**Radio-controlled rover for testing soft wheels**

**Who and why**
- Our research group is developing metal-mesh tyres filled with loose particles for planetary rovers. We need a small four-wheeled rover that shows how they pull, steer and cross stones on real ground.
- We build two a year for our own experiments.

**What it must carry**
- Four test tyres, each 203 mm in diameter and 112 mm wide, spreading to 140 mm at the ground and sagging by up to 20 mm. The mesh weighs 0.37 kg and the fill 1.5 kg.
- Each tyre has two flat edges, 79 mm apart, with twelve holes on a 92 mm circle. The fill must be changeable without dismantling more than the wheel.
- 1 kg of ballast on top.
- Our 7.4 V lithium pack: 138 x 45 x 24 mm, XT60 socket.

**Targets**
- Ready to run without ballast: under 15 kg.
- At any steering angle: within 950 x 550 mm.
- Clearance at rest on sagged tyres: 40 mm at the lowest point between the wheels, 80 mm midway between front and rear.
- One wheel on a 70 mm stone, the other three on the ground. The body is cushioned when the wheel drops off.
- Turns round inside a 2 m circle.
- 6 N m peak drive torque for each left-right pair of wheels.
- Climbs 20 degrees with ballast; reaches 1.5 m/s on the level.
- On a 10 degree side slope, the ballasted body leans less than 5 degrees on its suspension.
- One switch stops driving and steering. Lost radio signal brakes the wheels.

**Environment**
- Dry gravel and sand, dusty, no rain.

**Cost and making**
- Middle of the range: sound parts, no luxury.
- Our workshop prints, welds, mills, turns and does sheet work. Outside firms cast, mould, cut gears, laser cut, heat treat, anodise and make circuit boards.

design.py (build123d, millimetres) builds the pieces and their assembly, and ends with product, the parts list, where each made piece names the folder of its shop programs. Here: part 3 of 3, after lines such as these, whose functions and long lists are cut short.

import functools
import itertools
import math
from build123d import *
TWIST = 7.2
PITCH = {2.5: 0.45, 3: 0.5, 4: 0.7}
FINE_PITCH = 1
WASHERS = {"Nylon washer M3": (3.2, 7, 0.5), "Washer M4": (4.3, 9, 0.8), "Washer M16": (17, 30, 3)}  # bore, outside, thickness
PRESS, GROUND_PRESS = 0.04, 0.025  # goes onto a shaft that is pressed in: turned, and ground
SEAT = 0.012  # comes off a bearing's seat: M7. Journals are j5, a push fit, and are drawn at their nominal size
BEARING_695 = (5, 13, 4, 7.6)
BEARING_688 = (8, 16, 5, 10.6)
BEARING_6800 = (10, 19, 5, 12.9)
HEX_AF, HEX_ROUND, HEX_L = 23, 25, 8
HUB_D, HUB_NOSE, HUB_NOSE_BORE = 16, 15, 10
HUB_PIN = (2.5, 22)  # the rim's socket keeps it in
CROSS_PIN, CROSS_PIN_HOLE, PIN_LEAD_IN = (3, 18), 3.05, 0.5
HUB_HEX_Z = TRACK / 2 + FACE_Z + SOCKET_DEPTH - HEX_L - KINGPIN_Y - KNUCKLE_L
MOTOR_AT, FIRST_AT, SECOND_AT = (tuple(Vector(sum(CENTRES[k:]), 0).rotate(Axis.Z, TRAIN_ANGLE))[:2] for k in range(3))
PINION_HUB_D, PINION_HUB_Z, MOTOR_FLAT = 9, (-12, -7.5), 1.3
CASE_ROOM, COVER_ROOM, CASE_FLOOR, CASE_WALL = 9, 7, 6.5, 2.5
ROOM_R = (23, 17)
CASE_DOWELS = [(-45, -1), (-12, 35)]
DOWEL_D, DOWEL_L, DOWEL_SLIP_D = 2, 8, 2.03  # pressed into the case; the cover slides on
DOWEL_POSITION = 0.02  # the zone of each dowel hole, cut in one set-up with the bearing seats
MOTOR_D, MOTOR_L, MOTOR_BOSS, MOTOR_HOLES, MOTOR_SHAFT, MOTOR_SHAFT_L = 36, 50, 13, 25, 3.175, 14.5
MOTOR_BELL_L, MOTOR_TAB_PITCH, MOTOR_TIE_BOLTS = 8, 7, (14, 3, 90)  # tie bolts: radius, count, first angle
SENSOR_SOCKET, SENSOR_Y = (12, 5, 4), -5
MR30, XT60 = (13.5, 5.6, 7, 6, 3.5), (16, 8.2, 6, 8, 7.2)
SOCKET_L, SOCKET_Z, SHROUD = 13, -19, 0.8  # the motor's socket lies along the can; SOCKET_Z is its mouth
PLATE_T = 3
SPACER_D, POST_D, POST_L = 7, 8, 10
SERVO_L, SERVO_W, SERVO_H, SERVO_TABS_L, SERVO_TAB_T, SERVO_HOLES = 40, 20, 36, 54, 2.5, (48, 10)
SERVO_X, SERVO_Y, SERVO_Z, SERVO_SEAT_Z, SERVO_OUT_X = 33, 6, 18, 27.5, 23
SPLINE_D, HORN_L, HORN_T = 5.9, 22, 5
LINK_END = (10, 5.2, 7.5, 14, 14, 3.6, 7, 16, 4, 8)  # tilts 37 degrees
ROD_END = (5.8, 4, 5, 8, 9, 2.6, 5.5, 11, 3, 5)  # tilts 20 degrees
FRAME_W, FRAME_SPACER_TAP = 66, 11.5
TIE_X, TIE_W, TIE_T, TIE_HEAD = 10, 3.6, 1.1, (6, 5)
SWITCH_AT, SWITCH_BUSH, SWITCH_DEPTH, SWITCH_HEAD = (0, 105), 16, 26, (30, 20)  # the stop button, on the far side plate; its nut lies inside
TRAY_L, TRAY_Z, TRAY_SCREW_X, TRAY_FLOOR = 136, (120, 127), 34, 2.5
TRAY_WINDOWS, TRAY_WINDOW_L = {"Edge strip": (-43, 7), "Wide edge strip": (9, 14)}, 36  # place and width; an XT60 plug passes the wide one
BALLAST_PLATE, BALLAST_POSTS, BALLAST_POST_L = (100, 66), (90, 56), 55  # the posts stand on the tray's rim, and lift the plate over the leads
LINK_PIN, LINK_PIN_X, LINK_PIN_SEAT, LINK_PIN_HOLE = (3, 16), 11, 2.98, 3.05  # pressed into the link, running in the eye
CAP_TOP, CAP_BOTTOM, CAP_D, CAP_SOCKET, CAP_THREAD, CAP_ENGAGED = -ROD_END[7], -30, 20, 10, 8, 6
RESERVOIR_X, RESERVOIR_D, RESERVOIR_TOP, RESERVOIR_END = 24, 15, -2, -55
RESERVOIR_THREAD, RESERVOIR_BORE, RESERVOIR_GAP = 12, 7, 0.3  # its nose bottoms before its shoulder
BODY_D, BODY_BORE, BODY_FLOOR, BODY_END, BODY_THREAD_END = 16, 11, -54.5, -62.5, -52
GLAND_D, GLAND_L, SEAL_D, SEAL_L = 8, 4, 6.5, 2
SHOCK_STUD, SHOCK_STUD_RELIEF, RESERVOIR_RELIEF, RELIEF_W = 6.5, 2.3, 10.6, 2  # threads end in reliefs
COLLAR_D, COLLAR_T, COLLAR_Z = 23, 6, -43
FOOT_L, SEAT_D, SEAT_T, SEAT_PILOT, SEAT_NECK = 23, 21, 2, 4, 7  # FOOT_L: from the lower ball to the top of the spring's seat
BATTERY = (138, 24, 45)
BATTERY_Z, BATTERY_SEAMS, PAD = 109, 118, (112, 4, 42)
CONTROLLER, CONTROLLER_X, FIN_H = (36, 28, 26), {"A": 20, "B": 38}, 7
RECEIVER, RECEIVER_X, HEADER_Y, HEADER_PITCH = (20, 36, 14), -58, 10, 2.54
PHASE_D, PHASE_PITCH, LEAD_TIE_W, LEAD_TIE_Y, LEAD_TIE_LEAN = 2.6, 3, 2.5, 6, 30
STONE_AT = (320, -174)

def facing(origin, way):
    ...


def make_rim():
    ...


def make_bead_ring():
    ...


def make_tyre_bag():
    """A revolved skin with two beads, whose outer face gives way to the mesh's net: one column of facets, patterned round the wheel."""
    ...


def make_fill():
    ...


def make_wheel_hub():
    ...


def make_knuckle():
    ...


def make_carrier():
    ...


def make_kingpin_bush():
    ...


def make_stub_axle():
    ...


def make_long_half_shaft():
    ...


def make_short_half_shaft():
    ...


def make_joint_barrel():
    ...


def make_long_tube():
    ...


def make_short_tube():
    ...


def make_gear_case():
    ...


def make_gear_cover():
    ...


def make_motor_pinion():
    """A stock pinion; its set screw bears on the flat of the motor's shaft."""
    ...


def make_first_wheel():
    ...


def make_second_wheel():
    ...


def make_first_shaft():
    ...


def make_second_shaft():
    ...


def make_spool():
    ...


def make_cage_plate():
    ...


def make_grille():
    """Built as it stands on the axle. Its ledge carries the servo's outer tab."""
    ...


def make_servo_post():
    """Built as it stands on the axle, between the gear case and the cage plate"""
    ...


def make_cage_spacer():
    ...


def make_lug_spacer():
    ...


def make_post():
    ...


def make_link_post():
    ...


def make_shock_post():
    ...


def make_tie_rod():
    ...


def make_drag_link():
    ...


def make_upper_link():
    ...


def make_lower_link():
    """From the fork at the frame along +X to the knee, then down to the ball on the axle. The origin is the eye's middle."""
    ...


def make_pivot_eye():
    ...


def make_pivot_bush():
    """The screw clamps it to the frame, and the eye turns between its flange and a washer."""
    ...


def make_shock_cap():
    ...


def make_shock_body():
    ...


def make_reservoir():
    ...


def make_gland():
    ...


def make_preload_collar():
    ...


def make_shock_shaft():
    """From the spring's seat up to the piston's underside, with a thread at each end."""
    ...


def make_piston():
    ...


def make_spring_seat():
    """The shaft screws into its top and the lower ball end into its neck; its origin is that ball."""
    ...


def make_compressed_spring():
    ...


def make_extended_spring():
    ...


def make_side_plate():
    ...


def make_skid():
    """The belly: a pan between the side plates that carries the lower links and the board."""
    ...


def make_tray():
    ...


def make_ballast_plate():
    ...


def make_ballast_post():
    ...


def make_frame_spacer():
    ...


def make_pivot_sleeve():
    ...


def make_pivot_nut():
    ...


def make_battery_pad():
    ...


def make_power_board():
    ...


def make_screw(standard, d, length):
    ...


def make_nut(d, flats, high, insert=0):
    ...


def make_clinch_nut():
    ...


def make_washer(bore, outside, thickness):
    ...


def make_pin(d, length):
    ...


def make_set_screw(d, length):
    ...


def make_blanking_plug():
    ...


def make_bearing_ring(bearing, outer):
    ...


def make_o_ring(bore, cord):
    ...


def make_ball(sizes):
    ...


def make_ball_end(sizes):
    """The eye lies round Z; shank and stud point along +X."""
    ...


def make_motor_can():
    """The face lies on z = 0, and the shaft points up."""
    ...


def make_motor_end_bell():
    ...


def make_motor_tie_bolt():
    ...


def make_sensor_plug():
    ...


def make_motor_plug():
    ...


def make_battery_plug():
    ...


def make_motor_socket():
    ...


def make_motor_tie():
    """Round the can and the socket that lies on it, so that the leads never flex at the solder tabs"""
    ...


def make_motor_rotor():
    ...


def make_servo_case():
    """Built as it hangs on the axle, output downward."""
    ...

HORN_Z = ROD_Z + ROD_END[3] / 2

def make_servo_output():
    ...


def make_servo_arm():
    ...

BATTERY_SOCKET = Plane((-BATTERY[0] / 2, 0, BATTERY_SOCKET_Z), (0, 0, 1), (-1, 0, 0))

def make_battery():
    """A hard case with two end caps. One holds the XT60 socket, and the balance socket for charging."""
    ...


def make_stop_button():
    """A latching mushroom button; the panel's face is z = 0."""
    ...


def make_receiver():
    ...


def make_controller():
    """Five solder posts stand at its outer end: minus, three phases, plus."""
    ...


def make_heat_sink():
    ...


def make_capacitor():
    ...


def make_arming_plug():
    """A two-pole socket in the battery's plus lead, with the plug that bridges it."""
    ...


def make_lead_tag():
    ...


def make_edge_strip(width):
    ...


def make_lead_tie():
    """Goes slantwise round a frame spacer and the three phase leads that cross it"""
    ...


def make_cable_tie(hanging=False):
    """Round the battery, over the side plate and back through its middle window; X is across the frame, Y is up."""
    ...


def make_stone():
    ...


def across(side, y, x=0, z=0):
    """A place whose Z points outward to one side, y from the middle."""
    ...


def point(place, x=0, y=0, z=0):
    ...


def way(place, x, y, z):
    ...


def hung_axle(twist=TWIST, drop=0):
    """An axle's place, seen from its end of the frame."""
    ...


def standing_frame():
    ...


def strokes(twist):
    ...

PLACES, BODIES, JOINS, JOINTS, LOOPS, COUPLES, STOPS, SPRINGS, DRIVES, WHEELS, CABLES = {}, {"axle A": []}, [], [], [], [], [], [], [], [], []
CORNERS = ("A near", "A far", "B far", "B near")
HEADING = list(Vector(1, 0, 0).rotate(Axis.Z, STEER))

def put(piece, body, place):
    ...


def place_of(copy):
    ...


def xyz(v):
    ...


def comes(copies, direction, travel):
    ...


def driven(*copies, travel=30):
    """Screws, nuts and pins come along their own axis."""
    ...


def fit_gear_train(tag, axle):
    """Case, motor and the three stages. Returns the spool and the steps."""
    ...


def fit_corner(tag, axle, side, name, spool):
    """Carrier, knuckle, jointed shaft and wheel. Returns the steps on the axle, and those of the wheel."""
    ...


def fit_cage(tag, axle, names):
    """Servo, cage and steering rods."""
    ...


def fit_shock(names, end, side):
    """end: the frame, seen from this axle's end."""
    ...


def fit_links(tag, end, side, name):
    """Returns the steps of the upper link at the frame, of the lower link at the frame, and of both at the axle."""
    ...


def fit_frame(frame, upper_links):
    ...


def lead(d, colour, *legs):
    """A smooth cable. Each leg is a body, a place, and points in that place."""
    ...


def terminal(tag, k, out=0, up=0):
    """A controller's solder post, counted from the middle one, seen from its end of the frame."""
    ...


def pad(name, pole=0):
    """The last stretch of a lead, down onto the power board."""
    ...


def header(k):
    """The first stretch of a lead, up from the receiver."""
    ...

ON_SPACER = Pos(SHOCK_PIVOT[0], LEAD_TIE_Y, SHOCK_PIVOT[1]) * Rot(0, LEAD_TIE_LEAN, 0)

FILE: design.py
def fit_motor_leads(tag, end):
    """Three short tails run from the motor's tabs to a socket that is tied to its can; the controller's leads end in the plug."""
    axle, beam, number = end * hung_axle(), f"axle {tag}", 1 + (tag == "B")
    can, bell = f"Motor can-{number}", f"Motor end bell-{number}"
    motor = place_of(can)
    mouth = motor * Pos(0, -(MOTOR_D + MR30[1]) / 2, SOCKET_Z)
    socket, plug, tie = put("Motor socket", beam, mouth), put("Motor plug", beam, mouth), put("Motor tie", beam, motor * Pos(0, 0, SOCKET_Z - SOCKET_L / 2))
    sensor_place = motor * Pos(0, SENSOR_Y, SENSOR_SOCKET[2] - MOTOR_L)
    sensor_plug = put("Sensor plug", beam, sensor_place)
    JOINS.extend([[tie, can, "tie"], [tie, socket, "tie"], [plug, socket, "press"], [sensor_plug, bell, "press"]])
    for k, colour in zip((-1, 0, 1), ("blue", "yellow", "orange")):
        y, pole = PHASE_PITCH * k, -MR30[4] * k
        tied = [point(ON_SPACER, x, y, (SPACER_D + PHASE_PITCH) / 2) for x in (-8, 0, 8)]
        down = [terminal(tag, k), terminal(tag, k, 10), *tied, (107, 4 + y, 122), (116, y, 104), (121, y, 70), (143, y - 6, 38)]
        to_plug = [(-20, -15, MR30[2] + 15 - y), (0.7 * pole - 5, -4, MR30[2] + 10 - 0.7 * y), (pole, 0, MR30[2] + 1), (pole, 0, MR30[2])]
        lead(PHASE_D, colour, ("frame", end, *down), (beam, mouth, *to_plug))  # with slack for the axle's whole travel
        lead(PHASE_D, colour, (beam, mouth, (pole, 0, -SOCKET_L), (pole, 0, -SOCKET_L - 1)), (beam, motor, (-MOTOR_TAB_PITCH * k, -MOTOR_D / 2 - 2, MOTOR_BELL_L / 2 - MOTOR_L + 0.5)))
    x, side = CONTROLLER_X[tag] - 8, CONTROLLER[1] / 2
    sensor = {"A": [(26, 26, 156), (50, 16, 170), (125, 25, 174), (149, 25, 152), (157, 32, 113), (168, 42, 86)], "B": [(44, 18, 139), (88, 22, 142), (116, 20, 124), (160, 36, 102)]}[tag]
    lead(2.4, "#3a3c40", ("frame", end, (x, side, 138), (x + 2, side + 8, 141), *sensor), (beam, axle, (-84, 52, 60)), (beam, sensor_place, (-3, 10, -17), (0, 1, -10), (0, 0, -5.5)))
    along, down = way(motor, 0, 0, 1), way(motor, 0, -1, 0)
    return [comes(socket, down, 20), {"put": [tie], "in_place": "tied"}, {"put": [plug], "path": [xyz(along * (MR30[3] + 1)), xyz(down * 30)]}, comes(sensor_plug, -along, 6)]


def lay_leads(frame, battery_plug):
    on = lambda *points: ("frame", frame, *points)
    ends = {"A": frame * Rot(0, 0, 180), "B": frame}
    plug = put("Arming plug", "frame", frame * Pos(-76, -66, 38))
    from_pack = lambda k: ("frame", battery_plug, *((k * XT60[4] / 2, 0, XT60[2] + out) for out in (0, 1)))
    # Both battery leads go over the pack and through the wide window, so that the loom comes out whole
    lead(4, "red", from_pack(-1), on((-85, -56, 85), (-85, -62, 66), (-79, -66, 46), (-79, -66, 38)))
    lead(4, "red", on((-73, -66, 38), (-68, -67, 46), (-36, -68, 82), (-28, -68, 132), (-22, -58, 151), (-8, -38, 155), (5, -20, 148), (9, -12, 134), (9, -12, 112), *pad("battery", 0)))
    lead(4, "black", from_pack(1), on((-86, -47, 110), (-78, -43, 124), (-67, -43, 135), (-46, -41, 138), (-28, -33, 143), (-10, -25, 142), (4, -13, 143), (9, -5, 134), (9, -5, 112), *pad("battery", 1)))
    for pole, colour, k in ((0, "red", 2), (1, "black", -2)):
        lead(3, colour, ("frame", ends["A"], terminal("A", k), (40, 5 * k, 149), (43, 5 * k, 139), (43, 5 * k, 126), (42, 5 * k, 112)), on(*pad("A", pole)))
        lug = (SWITCH_AT[0] + 4 * pole - 2, FRAME_W / 2 + PLATE_T - SWITCH_DEPTH - 4, SWITCH_AT[1])
        lead(1.3, "black", on(lug, Vector(lug) + (-1, -4, -6), *pad("switch", pole)))
    lead(3, "red", on(terminal("B", 2), (60, 13, 163), (82, 20, 168), (98, 27, 146), (92, 26, 108), (62, 18, 84), (34, 4, 86), *pad("B", 0)))
    lead(3, "black", on(terminal("B", -2), (68, -15, 143), (75, -20, 122), (84, -22, 84), (76, -20, 66), (52, -6, 70), (32, 7, 76), *pad("B", 1)))

    capacitors = []
    for tag, place, bends in (("A", facing((70, 0, 197), (0.6, 0, 0.8)), ((48, 2, 170), (48, -2, 170))), ("B", facing((72, 20, 154), (1, 0, 0)), ((58, 17, 153), (58, 3, 158)))):
        capacitors.append(put("Capacitor", "frame", ends[tag] * place))
        for k, colour, bend in zip((2, -2), ("red", "black"), bends):
            beside = Vector(0, k, 0)
            lead(2, colour, ("frame", ends[tag], terminal(tag, k), bend, point(place, z=-6) + beside, place.position + beside))

    inboard = {tag: x - CONTROLLER[0] / 2 for tag, x in CONTROLLER_X.items()}
    lead(1.3, "red", on(*header(1), (-42, 8, 166), (-12, 4, 172), (6, 6, 156), (5, 6, 141), (-inboard["A"], 6, 138)))
    lead(1.3, "red", on(*header(0), (-40, -4, 160), (-5, -8, 168), (30, -2, 176), (38, 6, 166), (16, 8, 158), (13, 4, 142), (inboard["B"], 2, 138)))
    lead(1.3, "orange", on(*header(2), (-50, 15, 153), (-43, 15, 143), (-43, 15, 128), (-42, 15, 112), *pad("pulses")))
    lead(1.3, "orange", on(*header(-1), (-53, -1, 156), (-43, -15, 141), (-43, -15, 128), (-42, -15, 112), *pad("pulses")))
    tag_place = Pos(142, -34, 101) * Rot(0, 115, 0)
    to_servo = lambda tag: (f"axle {tag}", ends[tag] * hung_axle(), (-62, -2, 66), (-20, 5, 56), (2, SERVO_Y, 48), (SERVO_X - SERVO_L / 2, SERVO_Y, 48))
    lead(1.3, "orange", on(*pad("servo A")[::-1], (-30, 18, 90), (-70, 8, 96), (-130, 6, 88)), to_servo("A"))
    lead(1.3, "orange", on(*pad("servo B")[::-1], (30, 4, 92), (66, -12, 98), (104, -28, 112), *(point(tag_place, z=z) for z in (-16, -11, 11, 16)), (186, -32, 110)), to_servo("B"))
    return [plug, *capacitors, put("Lead tag", "frame", frame * tag_place)]


def fit_electrics(frame, plate, tray):
    up, left = way(frame, 0, 0, 1), way(frame, 0, 1, 0)
    outside = FRAME_W / 2 + PLATE_T
    strips = [put(piece, "frame", frame * Pos(x, 0, TRAY_Z[1])) for piece, (x, _) in TRAY_WINDOWS.items()]
    JOINS.extend([strip, tray, "press"] for strip in strips)
    steps = [comes(strips, up, 10)]
    for tag, x in CONTROLLER_X.items():
        unit = [put(piece, "frame", frame * Rot(0, 0, 180 * (tag == "A")) * Pos(x, 0, TRAY_Z[1])) for piece in ("Controller", "Heat sink")]
        JOINS.append([unit[0], tray, "glue"])  # double-sided tape, as under receiver and pad
        steps.append(comes(unit, up, 30))
    receiver = put("Receiver", "frame", frame * Pos(RECEIVER_X, 0, TRAY_Z[1]))
    cushion = put("Battery pad", "frame", frame * across(-1, outside, 0, BATTERY_Z))
    pack = frame * Pos(0, -outside - PAD[1] - BATTERY[1] / 2, BATTERY_Z)
    battery, battery_plug = put("Battery", "frame", pack), put("Battery plug", "frame", pack * BATTERY_SOCKET.location)
    ties = [put(piece, "frame", frame * Pos(x, 0, 0) * Rot(0, 0, 90) * Rot(90, 0, 0)) for piece, x in (("Hanging cable tie", -TIE_X), ("Cable tie", TIE_X))]
    JOINS.extend([[receiver, tray, "glue"], [cushion, plate, "glue"], [battery_plug, battery, "press"], *([tie, held, "tie"] for tie in ties for held in (battery, plate))])
    steps += [comes(receiver, up, 30), comes(cushion, -left, 20), comes(battery, -left, 30), {"put": ties, "in_place": "tied"}]
    for tag, turn in (("A", 180), ("B", 0)):
        steps += fit_motor_leads(tag, frame * Rot(0, 0, turn))
    plug, *others = lay_leads(frame, place_of(battery_plug))  # these hang on their own leads
    lead_ties = [put("Lead tie", "frame", frame * Rot(0, 0, turn) * ON_SPACER * Rot(0, 0, -45) * Rot(90, 0, 0)) for turn in (0, 180)]
    JOINS.extend([tie, f"Frame spacer-{k}", "tie"] for k, tie in enumerate(lead_ties, 1))
    steps += [comes(plug, -left, 30), comes(others, up, 40), {"put": lead_ties, "in_place": "tied"}, driven(battery_plug, travel=10)]
    high = TRAY_Z[1] + BALLAST_POST_L
    steps.append(comes(put("Ballast plate", "frame", frame * Pos(0, 0, high)), up, 40))
    return steps + [driven(*(put("Button screw M3x10", "frame", frame * xy * Pos(0, 0, high + PLATE_T)) for xy in GridLocations(*BALLAST_POSTS, 2, 2)))]


def fit_rover():
    frame = standing_frame()
    upper_links, hanging, wheels = [], [], []
    for tag, end, names in (("A", frame * Rot(0, 0, 180), {1: "A near", -1: "A far"}), ("B", frame, {1: "B far", -1: "B near"})):
        axle = end * hung_axle()
        links = [fit_links(tag, end, side, names[side]) for side in (1, -1)]
        spool, steps = fit_gear_train(tag, axle)
        for side in (1, -1):
            corner, wheel = fit_corner(tag, axle, side, names[side], spool)
            steps += corner
            wheels += wheel
        steps += fit_cage(tag, axle, names)
        upper_links += links[0][0] + links[1][0]
        hanging += links[0][1] + links[1][1] + [{"group": f"axle {tag}", "steps": steps}, {"put": [f"@axle {tag}"], "path": [xyz(way(axle, 0, 0, -20)), xyz(way(axle, 120, 0, 0))]}] + links[0][2] + links[1][2]
        for side in (1, -1):
            hanging += fit_shock(names, end, side)
    steps, plate, tray = fit_frame(frame, upper_links)
    stone = put("Stone", "stone", Pos(*STONE_AT))
    JOINTS.append({"name": "stone", "type": "slide", "on": "axle A", "moves": "stone", "at": [*STONE_AT, 0], "axis": HEADING, "range": [0, 400], "loose": True})
    return steps + hanging + wheels + fit_electrics(frame, plate, tray) + [comes(stone, Vector(HEADING), 250)]


# Screws without a lock nut get medium threadlocker, and so do wheel nuts, ball ends and shock shafts
SCREWS = {f"Screw M{d}x{length}": ("ISO4762", d, length) for d, length in ((2.5, 8), (3, 6), (3, 8), (3, 10), (3, 12), (3, 18), (3, 20), (3, 30), (4, 30), (4, 35), (4, 60))}
SCREWS |= {f"Button screw M{d}x{length}": ("ISO7380", d, length) for d, length in ((3, 8), (3, 10), (3, 20), (3, 25), (3, 35), (4, 10), (4, 30))}
BEARINGS = {"Bearing 695": BEARING_695, "Bearing 688": BEARING_688, "Bearing 6800": BEARING_6800}  # all with rubber seals on both sides


def copies(piece, shape=None):
    shape = shape or make_screw(*SCREWS[piece])
    return [shape.moved(place) for place in PLACES[piece]]


def scene(seconds, roll, twist, steer_a=0, steer_b=0, **more):
    still = {f"{part} {name}.turn": 0 for part in ("upper link", "shock rod") for name in CORNERS}
    return {"move": {"roll": roll, "stone": -roll, "steer A": steer_a, "steer B": steer_b, **strokes(twist), **still}, "seconds": seconds, **more}


def male(d, start, end, pitch=None):
    return {"male": True, "d": d, "pitch": pitch or PITCH[d], "from": list(start), "to": list(end)}


def female(d, start, end, pitch=None):
    return {**male(d, start, end, pitch), "male": False}


def case_tolerances(side, room):
    """The parting face and the spool's seat are the datums. side: where the piece lies from that face."""
    dowels = [{"at": [*at, side * DOWEL_L / 4], "size": "H7", "position": DOWEL_POSITION} for at in CASE_DOWELS]
    seats = [{"at": [*at, side * (room + BEARING_695[2] / 2)], "size": "H7"} for at in (FIRST_AT, SECOND_AT)]
    return {"general": "ISO 2768-mK", "datums": [[ROOM_R[0] + CASE_WALL / 2, 0, 0], [(BEARING_6800[1] - SEAT) / 2, 0, side * (room + CASE_FLOOR / 2)]], "features": dowels + seats}


def made(material, finish="aluminium", **more):
    return {"material": material, "finish": finish, **more}


if __name__ == "__main__":
    ORDER = fit_rover()
    assembly = Compound(children=[
        *copies("Rim", make_rim()),  # Rim
        *copies("Bead ring", make_bead_ring()),  # Bead ring
        *copies("Tyre bag", make_tyre_bag()),  # Tyre bag
        *copies("Fill", make_fill()),  # Fill
        *copies("Wheel hub", make_wheel_hub()),  # Wheel hub
        *copies("Knuckle", make_knuckle()),  # Knuckle
        *copies("Carrier", make_carrier()),  # Carrier
        *copies("Kingpin bush", make_kingpin_bush()),  # Kingpin bush
        *copies("Stub axle", make_stub_axle()),  # Stub axle
        *copies("Long half shaft", make_long_half_shaft()),  # Long half shaft
        *copies("Short half shaft", make_short_half_shaft()),  # Short half shaft
        *copies("Joint barrel", make_joint_barrel()),  # Joint barrel
        *copies("Long tube", make_long_tube()),  # Long tube
        *copies("Short tube", make_short_tube()),  # Short tube
        *copies("Gear case", make_gear_case()),  # Gear case
        *copies("Gear cover", make_gear_cover()),  # Gear cover
        *copies("Motor pinion", make_motor_pinion()),  # Motor pinion
        *copies("First wheel", make_first_wheel()),  # First wheel
        *copies("Second wheel", make_second_wheel()),  # Second wheel
        *copies("First shaft", make_first_shaft()),  # First shaft
        *copies("Second shaft", make_second_shaft()),  # Second shaft
        *copies("Spool", make_spool()),  # Spool
        *copies("Cage plate", make_cage_plate()),  # Cage plate
        *copies("Grille", make_grille()),  # Grille
        *copies("Servo post", make_servo_post()),  # Servo post
        *copies("Cage spacer", make_cage_spacer()),  # Cage spacer
        *copies("Lug spacer", make_lug_spacer()),  # Lug spacer
        *copies("Post", make_post()),  # Post
        *copies("Link post", make_link_post()),  # Link post
        *copies("Shock post", make_shock_post()),  # Shock post
        *copies("Tie rod", make_tie_rod()),  # Tie rod
        *copies("Drag link", make_drag_link()),  # Drag link
        *copies("Upper link", make_upper_link()),  # Upper link
        *copies("Lower link", make_lower_link()),  # Lower link
        *copies("Pivot eye", make_pivot_eye()),  # Pivot eye
        *copies("Pivot bush", make_pivot_bush()),  # Pivot bush
        *copies("Shock cap", make_shock_cap()),  # Shock cap
        *copies("Shock body", make_shock_body()),  # Shock body
        *copies("Reservoir", make_reservoir()),  # Reservoir
        *copies("Gland", make_gland()),  # Gland

        *copies("Preload collar", make_preload_collar()),  # Preload collar
        *copies("Shock shaft", make_shock_shaft()),  # Shock shaft
        *copies("Piston", make_piston()),  # Piston
        *copies("Spring seat", make_spring_seat()),  # Spring seat
        *copies("Compressed spring", make_compressed_spring()),  # Compressed spring
        *copies("Extended spring", make_extended_spring()),  # Extended spring
        *copies("Side plate", make_side_plate()),  # Side plate
        *copies("Skid", make_skid()),  # Skid
        *copies("Tray", make_tray()),  # Tray
        *copies("Ballast plate", make_ballast_plate()),  # Ballast plate
        *copies("Ballast post", make_ballast_post()),  # Ballast post
        *copies("Frame spacer", make_frame_spacer()),  # Frame spacer
        *copies("Pivot nut", make_pivot_nut()),  # Pivot nut
        *copies("Pivot sleeve", make_pivot_sleeve()),  # Pivot sleeve
        *copies("Battery pad", make_battery_pad()),  # Battery pad
        *copies("Power board", make_power_board()),  # Power board
        *copies("Motor can", make_motor_can()),  # Motor can
        *copies("Motor end bell", make_motor_end_bell()),  # Motor end bell
        *copies("Motor rotor", make_motor_rotor()),  # Motor rotor
        *copies("Motor tie bolt", make_motor_tie_bolt()),  # Motor tie bolt
        *copies("Motor socket", make_motor_socket()),  # Motor socket
        *copies("Motor plug", make_motor_plug()),  # Motor plug
        *copies("Motor tie", make_motor_tie()),  # Motor tie
        *copies("Sensor plug", make_sensor_plug()),  # Sensor plug
        *copies("Servo case", make_servo_case()),  # Servo case
        *copies("Servo output", make_servo_output()),  # Servo output
        *copies("Servo arm", make_servo_arm()),  # Servo arm
        *copies("Controller", make_controller()),  # Controller
        *copies("Heat sink", make_heat_sink()),  # Heat sink
        *copies("Cable tie", make_cable_tie()),  # Cable tie
        *copies("Hanging cable tie", make_cable_tie(hanging=True)),  # Hanging cable tie
        *copies("Receiver", make_receiver()),  # Receiver
        *copies("Battery", make_battery()),  # Battery
        *copies("Battery plug", make_battery_plug()),  # Battery plug
        *copies("Stop button", make_stop_button()),  # Stop button
        *copies("Stop button nut", make_nut(SWITCH_BUSH, 24, 8)),  # Stop button nut
        *copies("Capacitor", make_capacitor()),  # Capacitor
        *copies("Arming plug", make_arming_plug()),  # Arming plug
        *copies("Lead tag", make_lead_tag()),  # Lead tag
        *copies("Link end", make_ball_end(LINK_END)),  # Link end
        *copies("Rod end", make_ball_end(ROD_END)),  # Rod end
        *copies("Link ball", make_ball(LINK_END)),  # Link ball
        *copies("Rod ball", make_ball(ROD_END)),  # Rod ball
        *copies("Bearing 695 outer ring", make_bearing_ring(BEARING_695, True)),  # Bearing 695 outer ring
        *copies("Bearing 695 inner ring", make_bearing_ring(BEARING_695, False)),  # Bearing 695 inner ring
        *copies("Bearing 688 outer ring", make_bearing_ring(BEARING_688, True)),  # Bearing 688 outer ring
        *copies("Bearing 688 inner ring", make_bearing_ring(BEARING_688, False)),  # Bearing 688 inner ring
        *copies("Bearing 6800 outer ring", make_bearing_ring(BEARING_6800, True)),  # Bearing 6800 outer ring
        *copies("Bearing 6800 inner ring", make_bearing_ring(BEARING_6800, False)),  # Bearing 6800 inner ring
        *copies("O-ring 4x1.5", make_o_ring(4, 1.5)),  # O-ring 4x1.5
        *copies("O-ring 8.5x1", make_o_ring(8.5, 1)),  # O-ring 8.5x1
        *copies("O-ring 12.5x1", make_o_ring(12.5, 1)),  # O-ring 12.5x1
        *copies("Cross pin", make_pin(*CROSS_PIN)),  # Cross pin
        *copies("Hub pin", make_pin(*HUB_PIN)),  # Hub pin
        *copies("Dowel 2x8", make_pin(DOWEL_D, DOWEL_L)),  # Dowel 2x8
        *copies("Dowel 3x16", make_pin(*LINK_PIN)),  # Dowel 3x16
        *copies("Set screw M3x3", make_set_screw(3, 3)),  # Set screw M3x3
        *copies("Wheel nut", make_nut(HUB_D, 24, 8)),  # Wheel nut
        *copies("Washer M16", make_washer(*WASHERS["Washer M16"])),  # Washer M16
        *copies("Washer M4", make_washer(*WASHERS["Washer M4"])),  # Washer M4
        *copies("Nylon washer M3", make_washer(*WASHERS["Nylon washer M3"])),  # Nylon washer M3
        *copies("Lock nut M4", make_nut(4, 7, 3.2, 1.8)),  # Lock nut M4
        *copies("Lock nut M3", make_nut(3, 5.5, 2.4, 1.6)),  # Lock nut M3
        *copies("Lock nut M2.5", make_nut(2.5, 5, 2, 0.75)),  # Lock nut M2.5
        *copies("Screw M2.5x8"),  # Screw M2.5x8
        *copies("Screw M3x6"),  # Screw M3x6
        *copies("Screw M3x8"),  # Screw M3x8
        *copies("Screw M3x10"),  # Screw M3x10
        *copies("Screw M3x12"),  # Screw M3x12
        *copies("Screw M3x18"),  # Screw M3x18
        *copies("Screw M3x20"),  # Screw M3x20
        *copies("Screw M3x30"),  # Screw M3x30
        *copies("Screw M4x30"),  # Screw M4x30
        *copies("Screw M4x35"),  # Screw M4x35
        *copies("Screw M4x60"),  # Screw M4x60
        *copies("Button screw M3x8"),  # Button screw M3x8
        *copies("Button screw M3x10"),  # Button screw M3x10
        *copies("Button screw M3x20"),  # Button screw M3x20
        *copies("Button screw M3x25"),  # Button screw M3x25
        *copies("Button screw M3x35"),  # Button screw M3x35
        *copies("Button screw M4x10"),  # Button screw M4x10
        *copies("Button screw M4x30"),  # Button screw M4x30
        *copies("Collar screw", make_set_screw(3, 3)),  # Collar screw
        *copies("Blanking plug", make_blanking_plug()),  # Blanking plug
        *copies("Edge strip", make_edge_strip(TRAY_WINDOWS["Edge strip"][1])),  # Edge strip
        *copies("Wide edge strip", make_edge_strip(TRAY_WINDOWS["Wide edge strip"][1])),  # Wide edge strip
        *copies("Lead tie", make_lead_tie()),  # Lead tie
        *copies("Clinch nut M4", make_clinch_nut()),  # Clinch nut M4
        *copies("Stone", make_stone()),  # Stone
    ])

    ALLOY, STRONG_ALLOY, GEAR_STEEL = "aluminium 6061-T6", "aluminium 7075-T6", "alloy steel 42CrMo4"
    MADE = {
        **{piece: made(ALLOY) for piece in ("Rim", "Knuckle", "Carrier", "Long tube", "Short tube", "Gear case", "Gear cover", "Cage plate", "Grille", "Servo post", "Cage spacer", "Lug spacer", "Post", "Tie rod", "Drag link")},
        **{piece: made(ALLOY) for piece in ("Upper link", "Lower link", "Link post", "Shock post", "Side plate", "Skid", "Tray", "Frame spacer", "Pivot sleeve", "Pivot nut", "Ballast plate", "Ballast post")},
        **{piece: made(GEAR_STEEL, "blackened steel") for piece in ("Stub axle", "Long half shaft", "Short half shaft", "Joint barrel", "First wheel", "Second wheel", "First shaft", "Second shaft", "Spool")},
        "Bead ring": made(ALLOY, "#c8201c anodised aluminium"),
        "Wheel hub": made(STRONG_ALLOY, threads=[male(HUB_D, (0, 0, HUB_HEX_Z + HEX_L + HUB_NOSE), (0, 0, HUB_HEX_Z + HEX_L + 2), FINE_PITCH)]),
        "Kingpin bush": made("brass C360", "brass"),
        "Pivot eye": made("stainless steel 303", "stainless steel"),
        "Pivot bush": made("brass C360", "brass"),
        "Gland": made("brass C360", "brass"),
        "Piston": made("acetal (POM)", "white plastic"),
        "Shock shaft": made("stainless steel 303", "stainless steel", threads=[male(3, (0, 0, -SHOCK_STUD), (0, 0, -RELIEF_W))]),
        "Shock cap": made(ALLOY, threads=[female(d, (x, 0, CAP_BOTTOM), (x, 0, CAP_BOTTOM + CAP_THREAD), FINE_PITCH) for x, d in ((0, BODY_D), (RESERVOIR_X, RESERVOIR_THREAD))]),
        "Shock body": made(ALLOY, threads=[male(BODY_D, (0, 0, CAP_BOTTOM + CAP_ENGAGED), (0, 0, BODY_THREAD_END), FINE_PITCH)]),
        "Reservoir": made(ALLOY, threads=[male(RESERVOIR_THREAD, (0, 0, CAP_BOTTOM + CAP_ENGAGED), (0, 0, CAP_BOTTOM - RESERVOIR_GAP + RELIEF_W), FINE_PITCH)]),
        "Spring seat": made(ALLOY, threads=[female(3, (0, 0, FOOT_L), (0, 0, ROD_END[7]))]),
        "Preload collar": made(ALLOY, threads=[female(BODY_D, (0, 0, 0), (0, 0, COLLAR_T), FINE_PITCH), female(3, *((-d / 2, 0, COLLAR_T / 2) for d in (COLLAR_D, BODY_D)))]),
        "Compressed spring": made("stainless steel 304", "stainless steel"),
        "Extended spring": made("stainless steel 304", "stainless steel"),
        "Battery pad": made("foam", "black rubber"),
        "Power board": made("FR4", "green plastic"),
    }
    MOTOR, SERVO = "sensored brushless motor 540, 21.5 turns, 1800 rpm/V, 7.4 V, 20 A peak", "standard-size high-voltage servo, steel gears, 7.4 V, 4.9 N m, 5 A at stall"
    CONTROLLER_NAME = "sensored brushless speed controller, 7.4 V, 40 A, current limit set to 20 A, drag brake, 6 V receiver supply"
    stud = lambda sizes: [male(sizes[8], (sizes[7] + sizes[9], 0, 0), (sizes[7], 0, 0))]
    BOUGHT = {
        **{piece: {"bought": f"{standard} M{d}x{length}", "finish": "stainless steel"} for piece, (standard, d, length) in SCREWS.items()},
        **{f"{name} {ring} ring": {"bought": name.upper()} for name in BEARINGS for ring in ("outer", "inner")},
        **{f"O-ring {size}": {"bought": f"ORING {size}"} for size in ("4x1.5", "8.5x1", "12.5x1")},
        **{f"Lock nut M{d}": {"bought": f"ISO10511 M{d}"} for d in (2.5, 3, 4)},
        **{f"Washer M{d}": {"bought": f"ISO7089 M{d}", "finish": "stainless steel"} for d in (4, 16)},
        **{piece: {"bought": f"hardened dowel pin {d} x {length}, ISO 8734", "material": "hardened steel", "finish": "stainless steel", "grams": 1} for piece, (d, length) in (("Cross pin", CROSS_PIN), ("Hub pin", HUB_PIN))},
        **{f"Dowel {size}": {"bought": f"ISO2338 {size}"} for size in ("2x8", "3x16")},
        "Nylon washer M3": {"bought": "NYLON M3"},
        "Wheel nut": {"bought": "ISO4035 M16x1", "finish": "stainless steel"},
        "Collar screw": {"bought": "nylon-tipped set screw M3 x 3", "finish": "blackened steel", "grams": 0.1, "threads": [male(3, (0, 0, -3), (0, 0, 0))]},
        "Blanking plug": {"bought": "rubber blanking plug for a 6.5 mm hole", "material": "NBR rubber", "finish": "black rubber", "grams": 0.3},
        **{piece: {"bought": f"rubber edging strip for 2.5 mm sheet, {2 * (width + TRAY_WINDOW_L)} long", "material": "EPDM rubber", "finish": "black rubber", "grams": 0.5} for piece, (_, width) in TRAY_WINDOWS.items()},
        "Lead tie": {"bought": "cable tie 2.5 x 100", "material": "PA6", "finish": "white plastic", "grams": 0.2, "flexible": True},
        "Set screw M3x3": {"bought": "ISO4026 M3x3"},
        "Motor pinion": {"bought": "pinion, 12 teeth, module 0.5, no profile shift, bore 3.175, hardened", "material": "hardened steel", "finish": "blackened steel", "grams": 3, "threads": [female(3, *((x, 0, sum(PINION_HUB_Z) / 2) for x in (PINION_HUB_D / 2, MOTOR_FLAT)))]},
        "Tyre bag": {"bought": "welded four-in-one chainmail, 304L, linked into a bag by the mesh mill", "material": "chainmail fabric", "finish": "#a59c94 stainless steel", "grams": 370},  # a limp fabric of stainless 304L rings
        "Fill": {"bought": "dried peas, loose", "material": "dried peas", "finish": "#b89a72 plastic", "grams": 1500},
        "Stone": {"bought": "field stone", "material": "stone", "finish": "#b4b4ac paint", "prop": True},
        "Clinch nut M4": {"bought": "CLINCH M4"},
        "Link end": {"bought": "high-angle ball end M4 with 10 mm ball", "finish": "aluminium", "grams": 3, "threads": stud(LINK_END)},
        "Link ball": {"bought": "high-angle ball end M4 with 10 mm ball", "finish": "stainless steel", "grams": 3.7},
        "Rod end": {"bought": "ball end M3 with 5.8 mm ball", "finish": "aluminium", "grams": 1.2, "threads": stud(ROD_END)},
        "Rod ball": {"bought": "ball end M3 with 5.8 mm ball", "finish": "stainless steel", "grams": 0.7},
        "Motor can": {"bought": MOTOR, "finish": "aluminium", "grams": 125, "threads": [female(3, (0, y, 0), (0, y, -5)) for y in (MOTOR_HOLES / 2, -MOTOR_HOLES / 2)]},
        "Motor end bell": {"bought": MOTOR, "finish": "black plastic", "grams": 20},
        "Motor rotor": {"bought": MOTOR, "finish": "stainless steel", "grams": 40},
        "Motor tie bolt": {"bought": MOTOR, "finish": "stainless steel", "grams": 0.1},
        "Motor socket": {"bought": "MR30 socket, three poles, keyed, 30 A", "finish": "black plastic", "grams": 1.5},
        "Motor plug": {"bought": "MR30 plug, three poles, keyed, 30 A", "finish": "black plastic", "grams": 1.5},
        "Motor tie": {"bought": "cable tie 2.5 x 160", "material": "PA6", "finish": "black plastic", "grams": 0.4, "flexible": True},
        "Sensor plug": {"bought": "six-pole keyed plug of a motor sensor lead", "finish": "white plastic", "grams": 0.3},
        "Servo case": {"bought": SERVO, "finish": "black plastic", "grams": 74},
        "Servo output": {"bought": SERVO, "finish": "brass", "grams": 4, "threads": [female(3, (0, 0, HORN_Z + 2), (0, 0, HORN_Z + 8))]},
        "Servo arm": {"bought": "aluminium servo arm, 25 teeth, 22 mm", "finish": "aluminium", "grams": 3, "threads": [female(3, (HORN_L, 0, HORN_Z), (HORN_L, 0, HORN_Z + HORN_T))]},
        "Controller": {"bought": CONTROLLER_NAME, "finish": "black plastic", "grams": 32},
        "Heat sink": {"bought": CONTROLLER_NAME, "finish": "aluminium", "grams": 8},
        "Receiver": {"bought": "radio receiver, 4 channels, 6 V, with failsafe", "finish": "black plastic", "grams": 12},
        "Battery": {"bought": "lithium polymer pack 2S, 7.4 V, 4500 mAh, with protection and thermistor, XT60 and balance sockets", "finish": "black plastic", "grams": 270},
        "Battery plug": {"bought": "XT60 plug, two poles, keyed, 60 A", "finish": "black plastic", "grams": 4},
        "Stop button": {"bought": "latching mushroom stop button, 30 mm head, turned to release, one normally closed contact, 24 V 3 A, M16 x 1 bush", "finish": "#c8201c plastic", "grams": 20, "threads": [male(SWITCH_BUSH, (0, 0, -SWITCH_DEPTH), (0, 0, 0), FINE_PITCH)]},
        "Stop button nut": {"bought": "ISO4035 M16x1", "finish": "stainless steel"},
        **{piece: {"bought": "cable tie 3.6 x 250", "material": "PA6", "finish": "white plastic", "grams": 1.1, "flexible": True} for piece in ("Cable tie", "Hanging cable tie")},
        "Capacitor": {"bought": "electrolytic capacitor 1000 uF 16 V on leads", "finish": "#3555b0 plastic", "grams": 3},
        "Arming plug": {"bought": "arming socket and plug, two poles, 60 A", "finish": "#505258 plastic", "grams": 5},
        "Lead tag": {"bought": "flag tag for cables, 22 x 20", "material": "PA6", "finish": "white plastic", "grams": 0.4},
    }

    product = {
        "name": "Four-wheeled planetary rover testbed with chainmail tyres",
        "yearly": 2,
        "pieces": {**{piece: {"folder": piece.lower().replace(" ", "_"), **facts} for piece, facts in MADE.items()}, **BOUGHT},
        "bodies": BODIES,
        "joins": JOINS,
        "joints": JOINTS,
        "loops": LOOPS,
        "couples": COUPLES,
        "stops": STOPS,
        "springs": SPRINGS,
        "drives": DRIVES,
        # 7.4 V rail, 50 A peak: battery, its XT60 plug, arming plug, 4 mm leads, power board J1. Each of three branches has a fuse and a MOSFET.
        #   The stop button's closed contact (two leads to J7) holds all three MOSFETs on: one push, or a broken lead, cuts both motors and both servos.
        #   F1, F2 (20 A) and Q1, Q2 feed J2, J3; 3 mm leads run from there to controllers A and B, each with its capacitor.
        #   Each controller drives and brakes its motor through three phase leads and an MR30 plug (20 A), and reads its Hall sensors through a six-core lead.
        #   F3 (12 A) and Q3 feed J4, J5; three-core leads carry 5 A at stall and a pulse to servos A and B.
        # 6 V rail, 0.1 A: from controller A to the receiver, through its three-core lead. Controller B's plus core is pulled from its plug and sleeved, so that the two regulators never meet.
        #   Each of the receiver's four channels has its own socket and lead: one to each controller, and one for each servo to J6 (pulse A on pin 1, pulse B on pin 3, ground on pin 2, no plus core).
        #   Without a radio signal its failsafe sets both controllers to brake.
        "cables": CABLES,
        "carries": [{"on": ["Ballast plate-1"], "newtons": 10}],  # ballast for traction tests, strapped to its plate
        "order": ORDER,
        "tolerances": {
            "Gear case": case_tolerances(-1, CASE_ROOM),
            "Gear cover": case_tolerances(1, COVER_ROOM),
            # The gland's press fit alone keeps the shaft's seal in
            "Gland": {"general": "ISO 2768-mK", "features": [{"at": [(GLAND_D + PRESS) / 2, 0, GLAND_L / 2], "size": "h7"}]},
            "Shock body": {"general": "ISO 2768-mK", "features": [{"at": [GLAND_D / 2, 0, BODY_END + GLAND_L / 2], "size": "H7"}]},
        },
        "rolls": {"along": HEADING, "wheels": WHEELS},
        "show": [
            scene(0.3, -25, TWIST, steady=True),
            scene(0.4, -62, 0.9 * TWIST, steady=True),
            scene(0.35, -93, 0.68 * TWIST, steady=True),
            scene(0.3, -117, 0.36 * TWIST, steady=True),
            scene(0.2, -133, 0, steady=True),
            scene(1.2, -380, 0),
            scene(0.8, -380, 0, 66, -48),
            scene(1.2, -380, 0, -48, 66),
            scene(0.6, -380, 0),
            scene(1, -170, 0),
        ],
        "spec": {
            "grams": 5000 + 4 * (370 + 1500),
            "volts": 7.4,
            "loads": [{"joint": drive["joint"], "newton_metres": drive["peak"]} for drive in DRIVES],
        },
    }
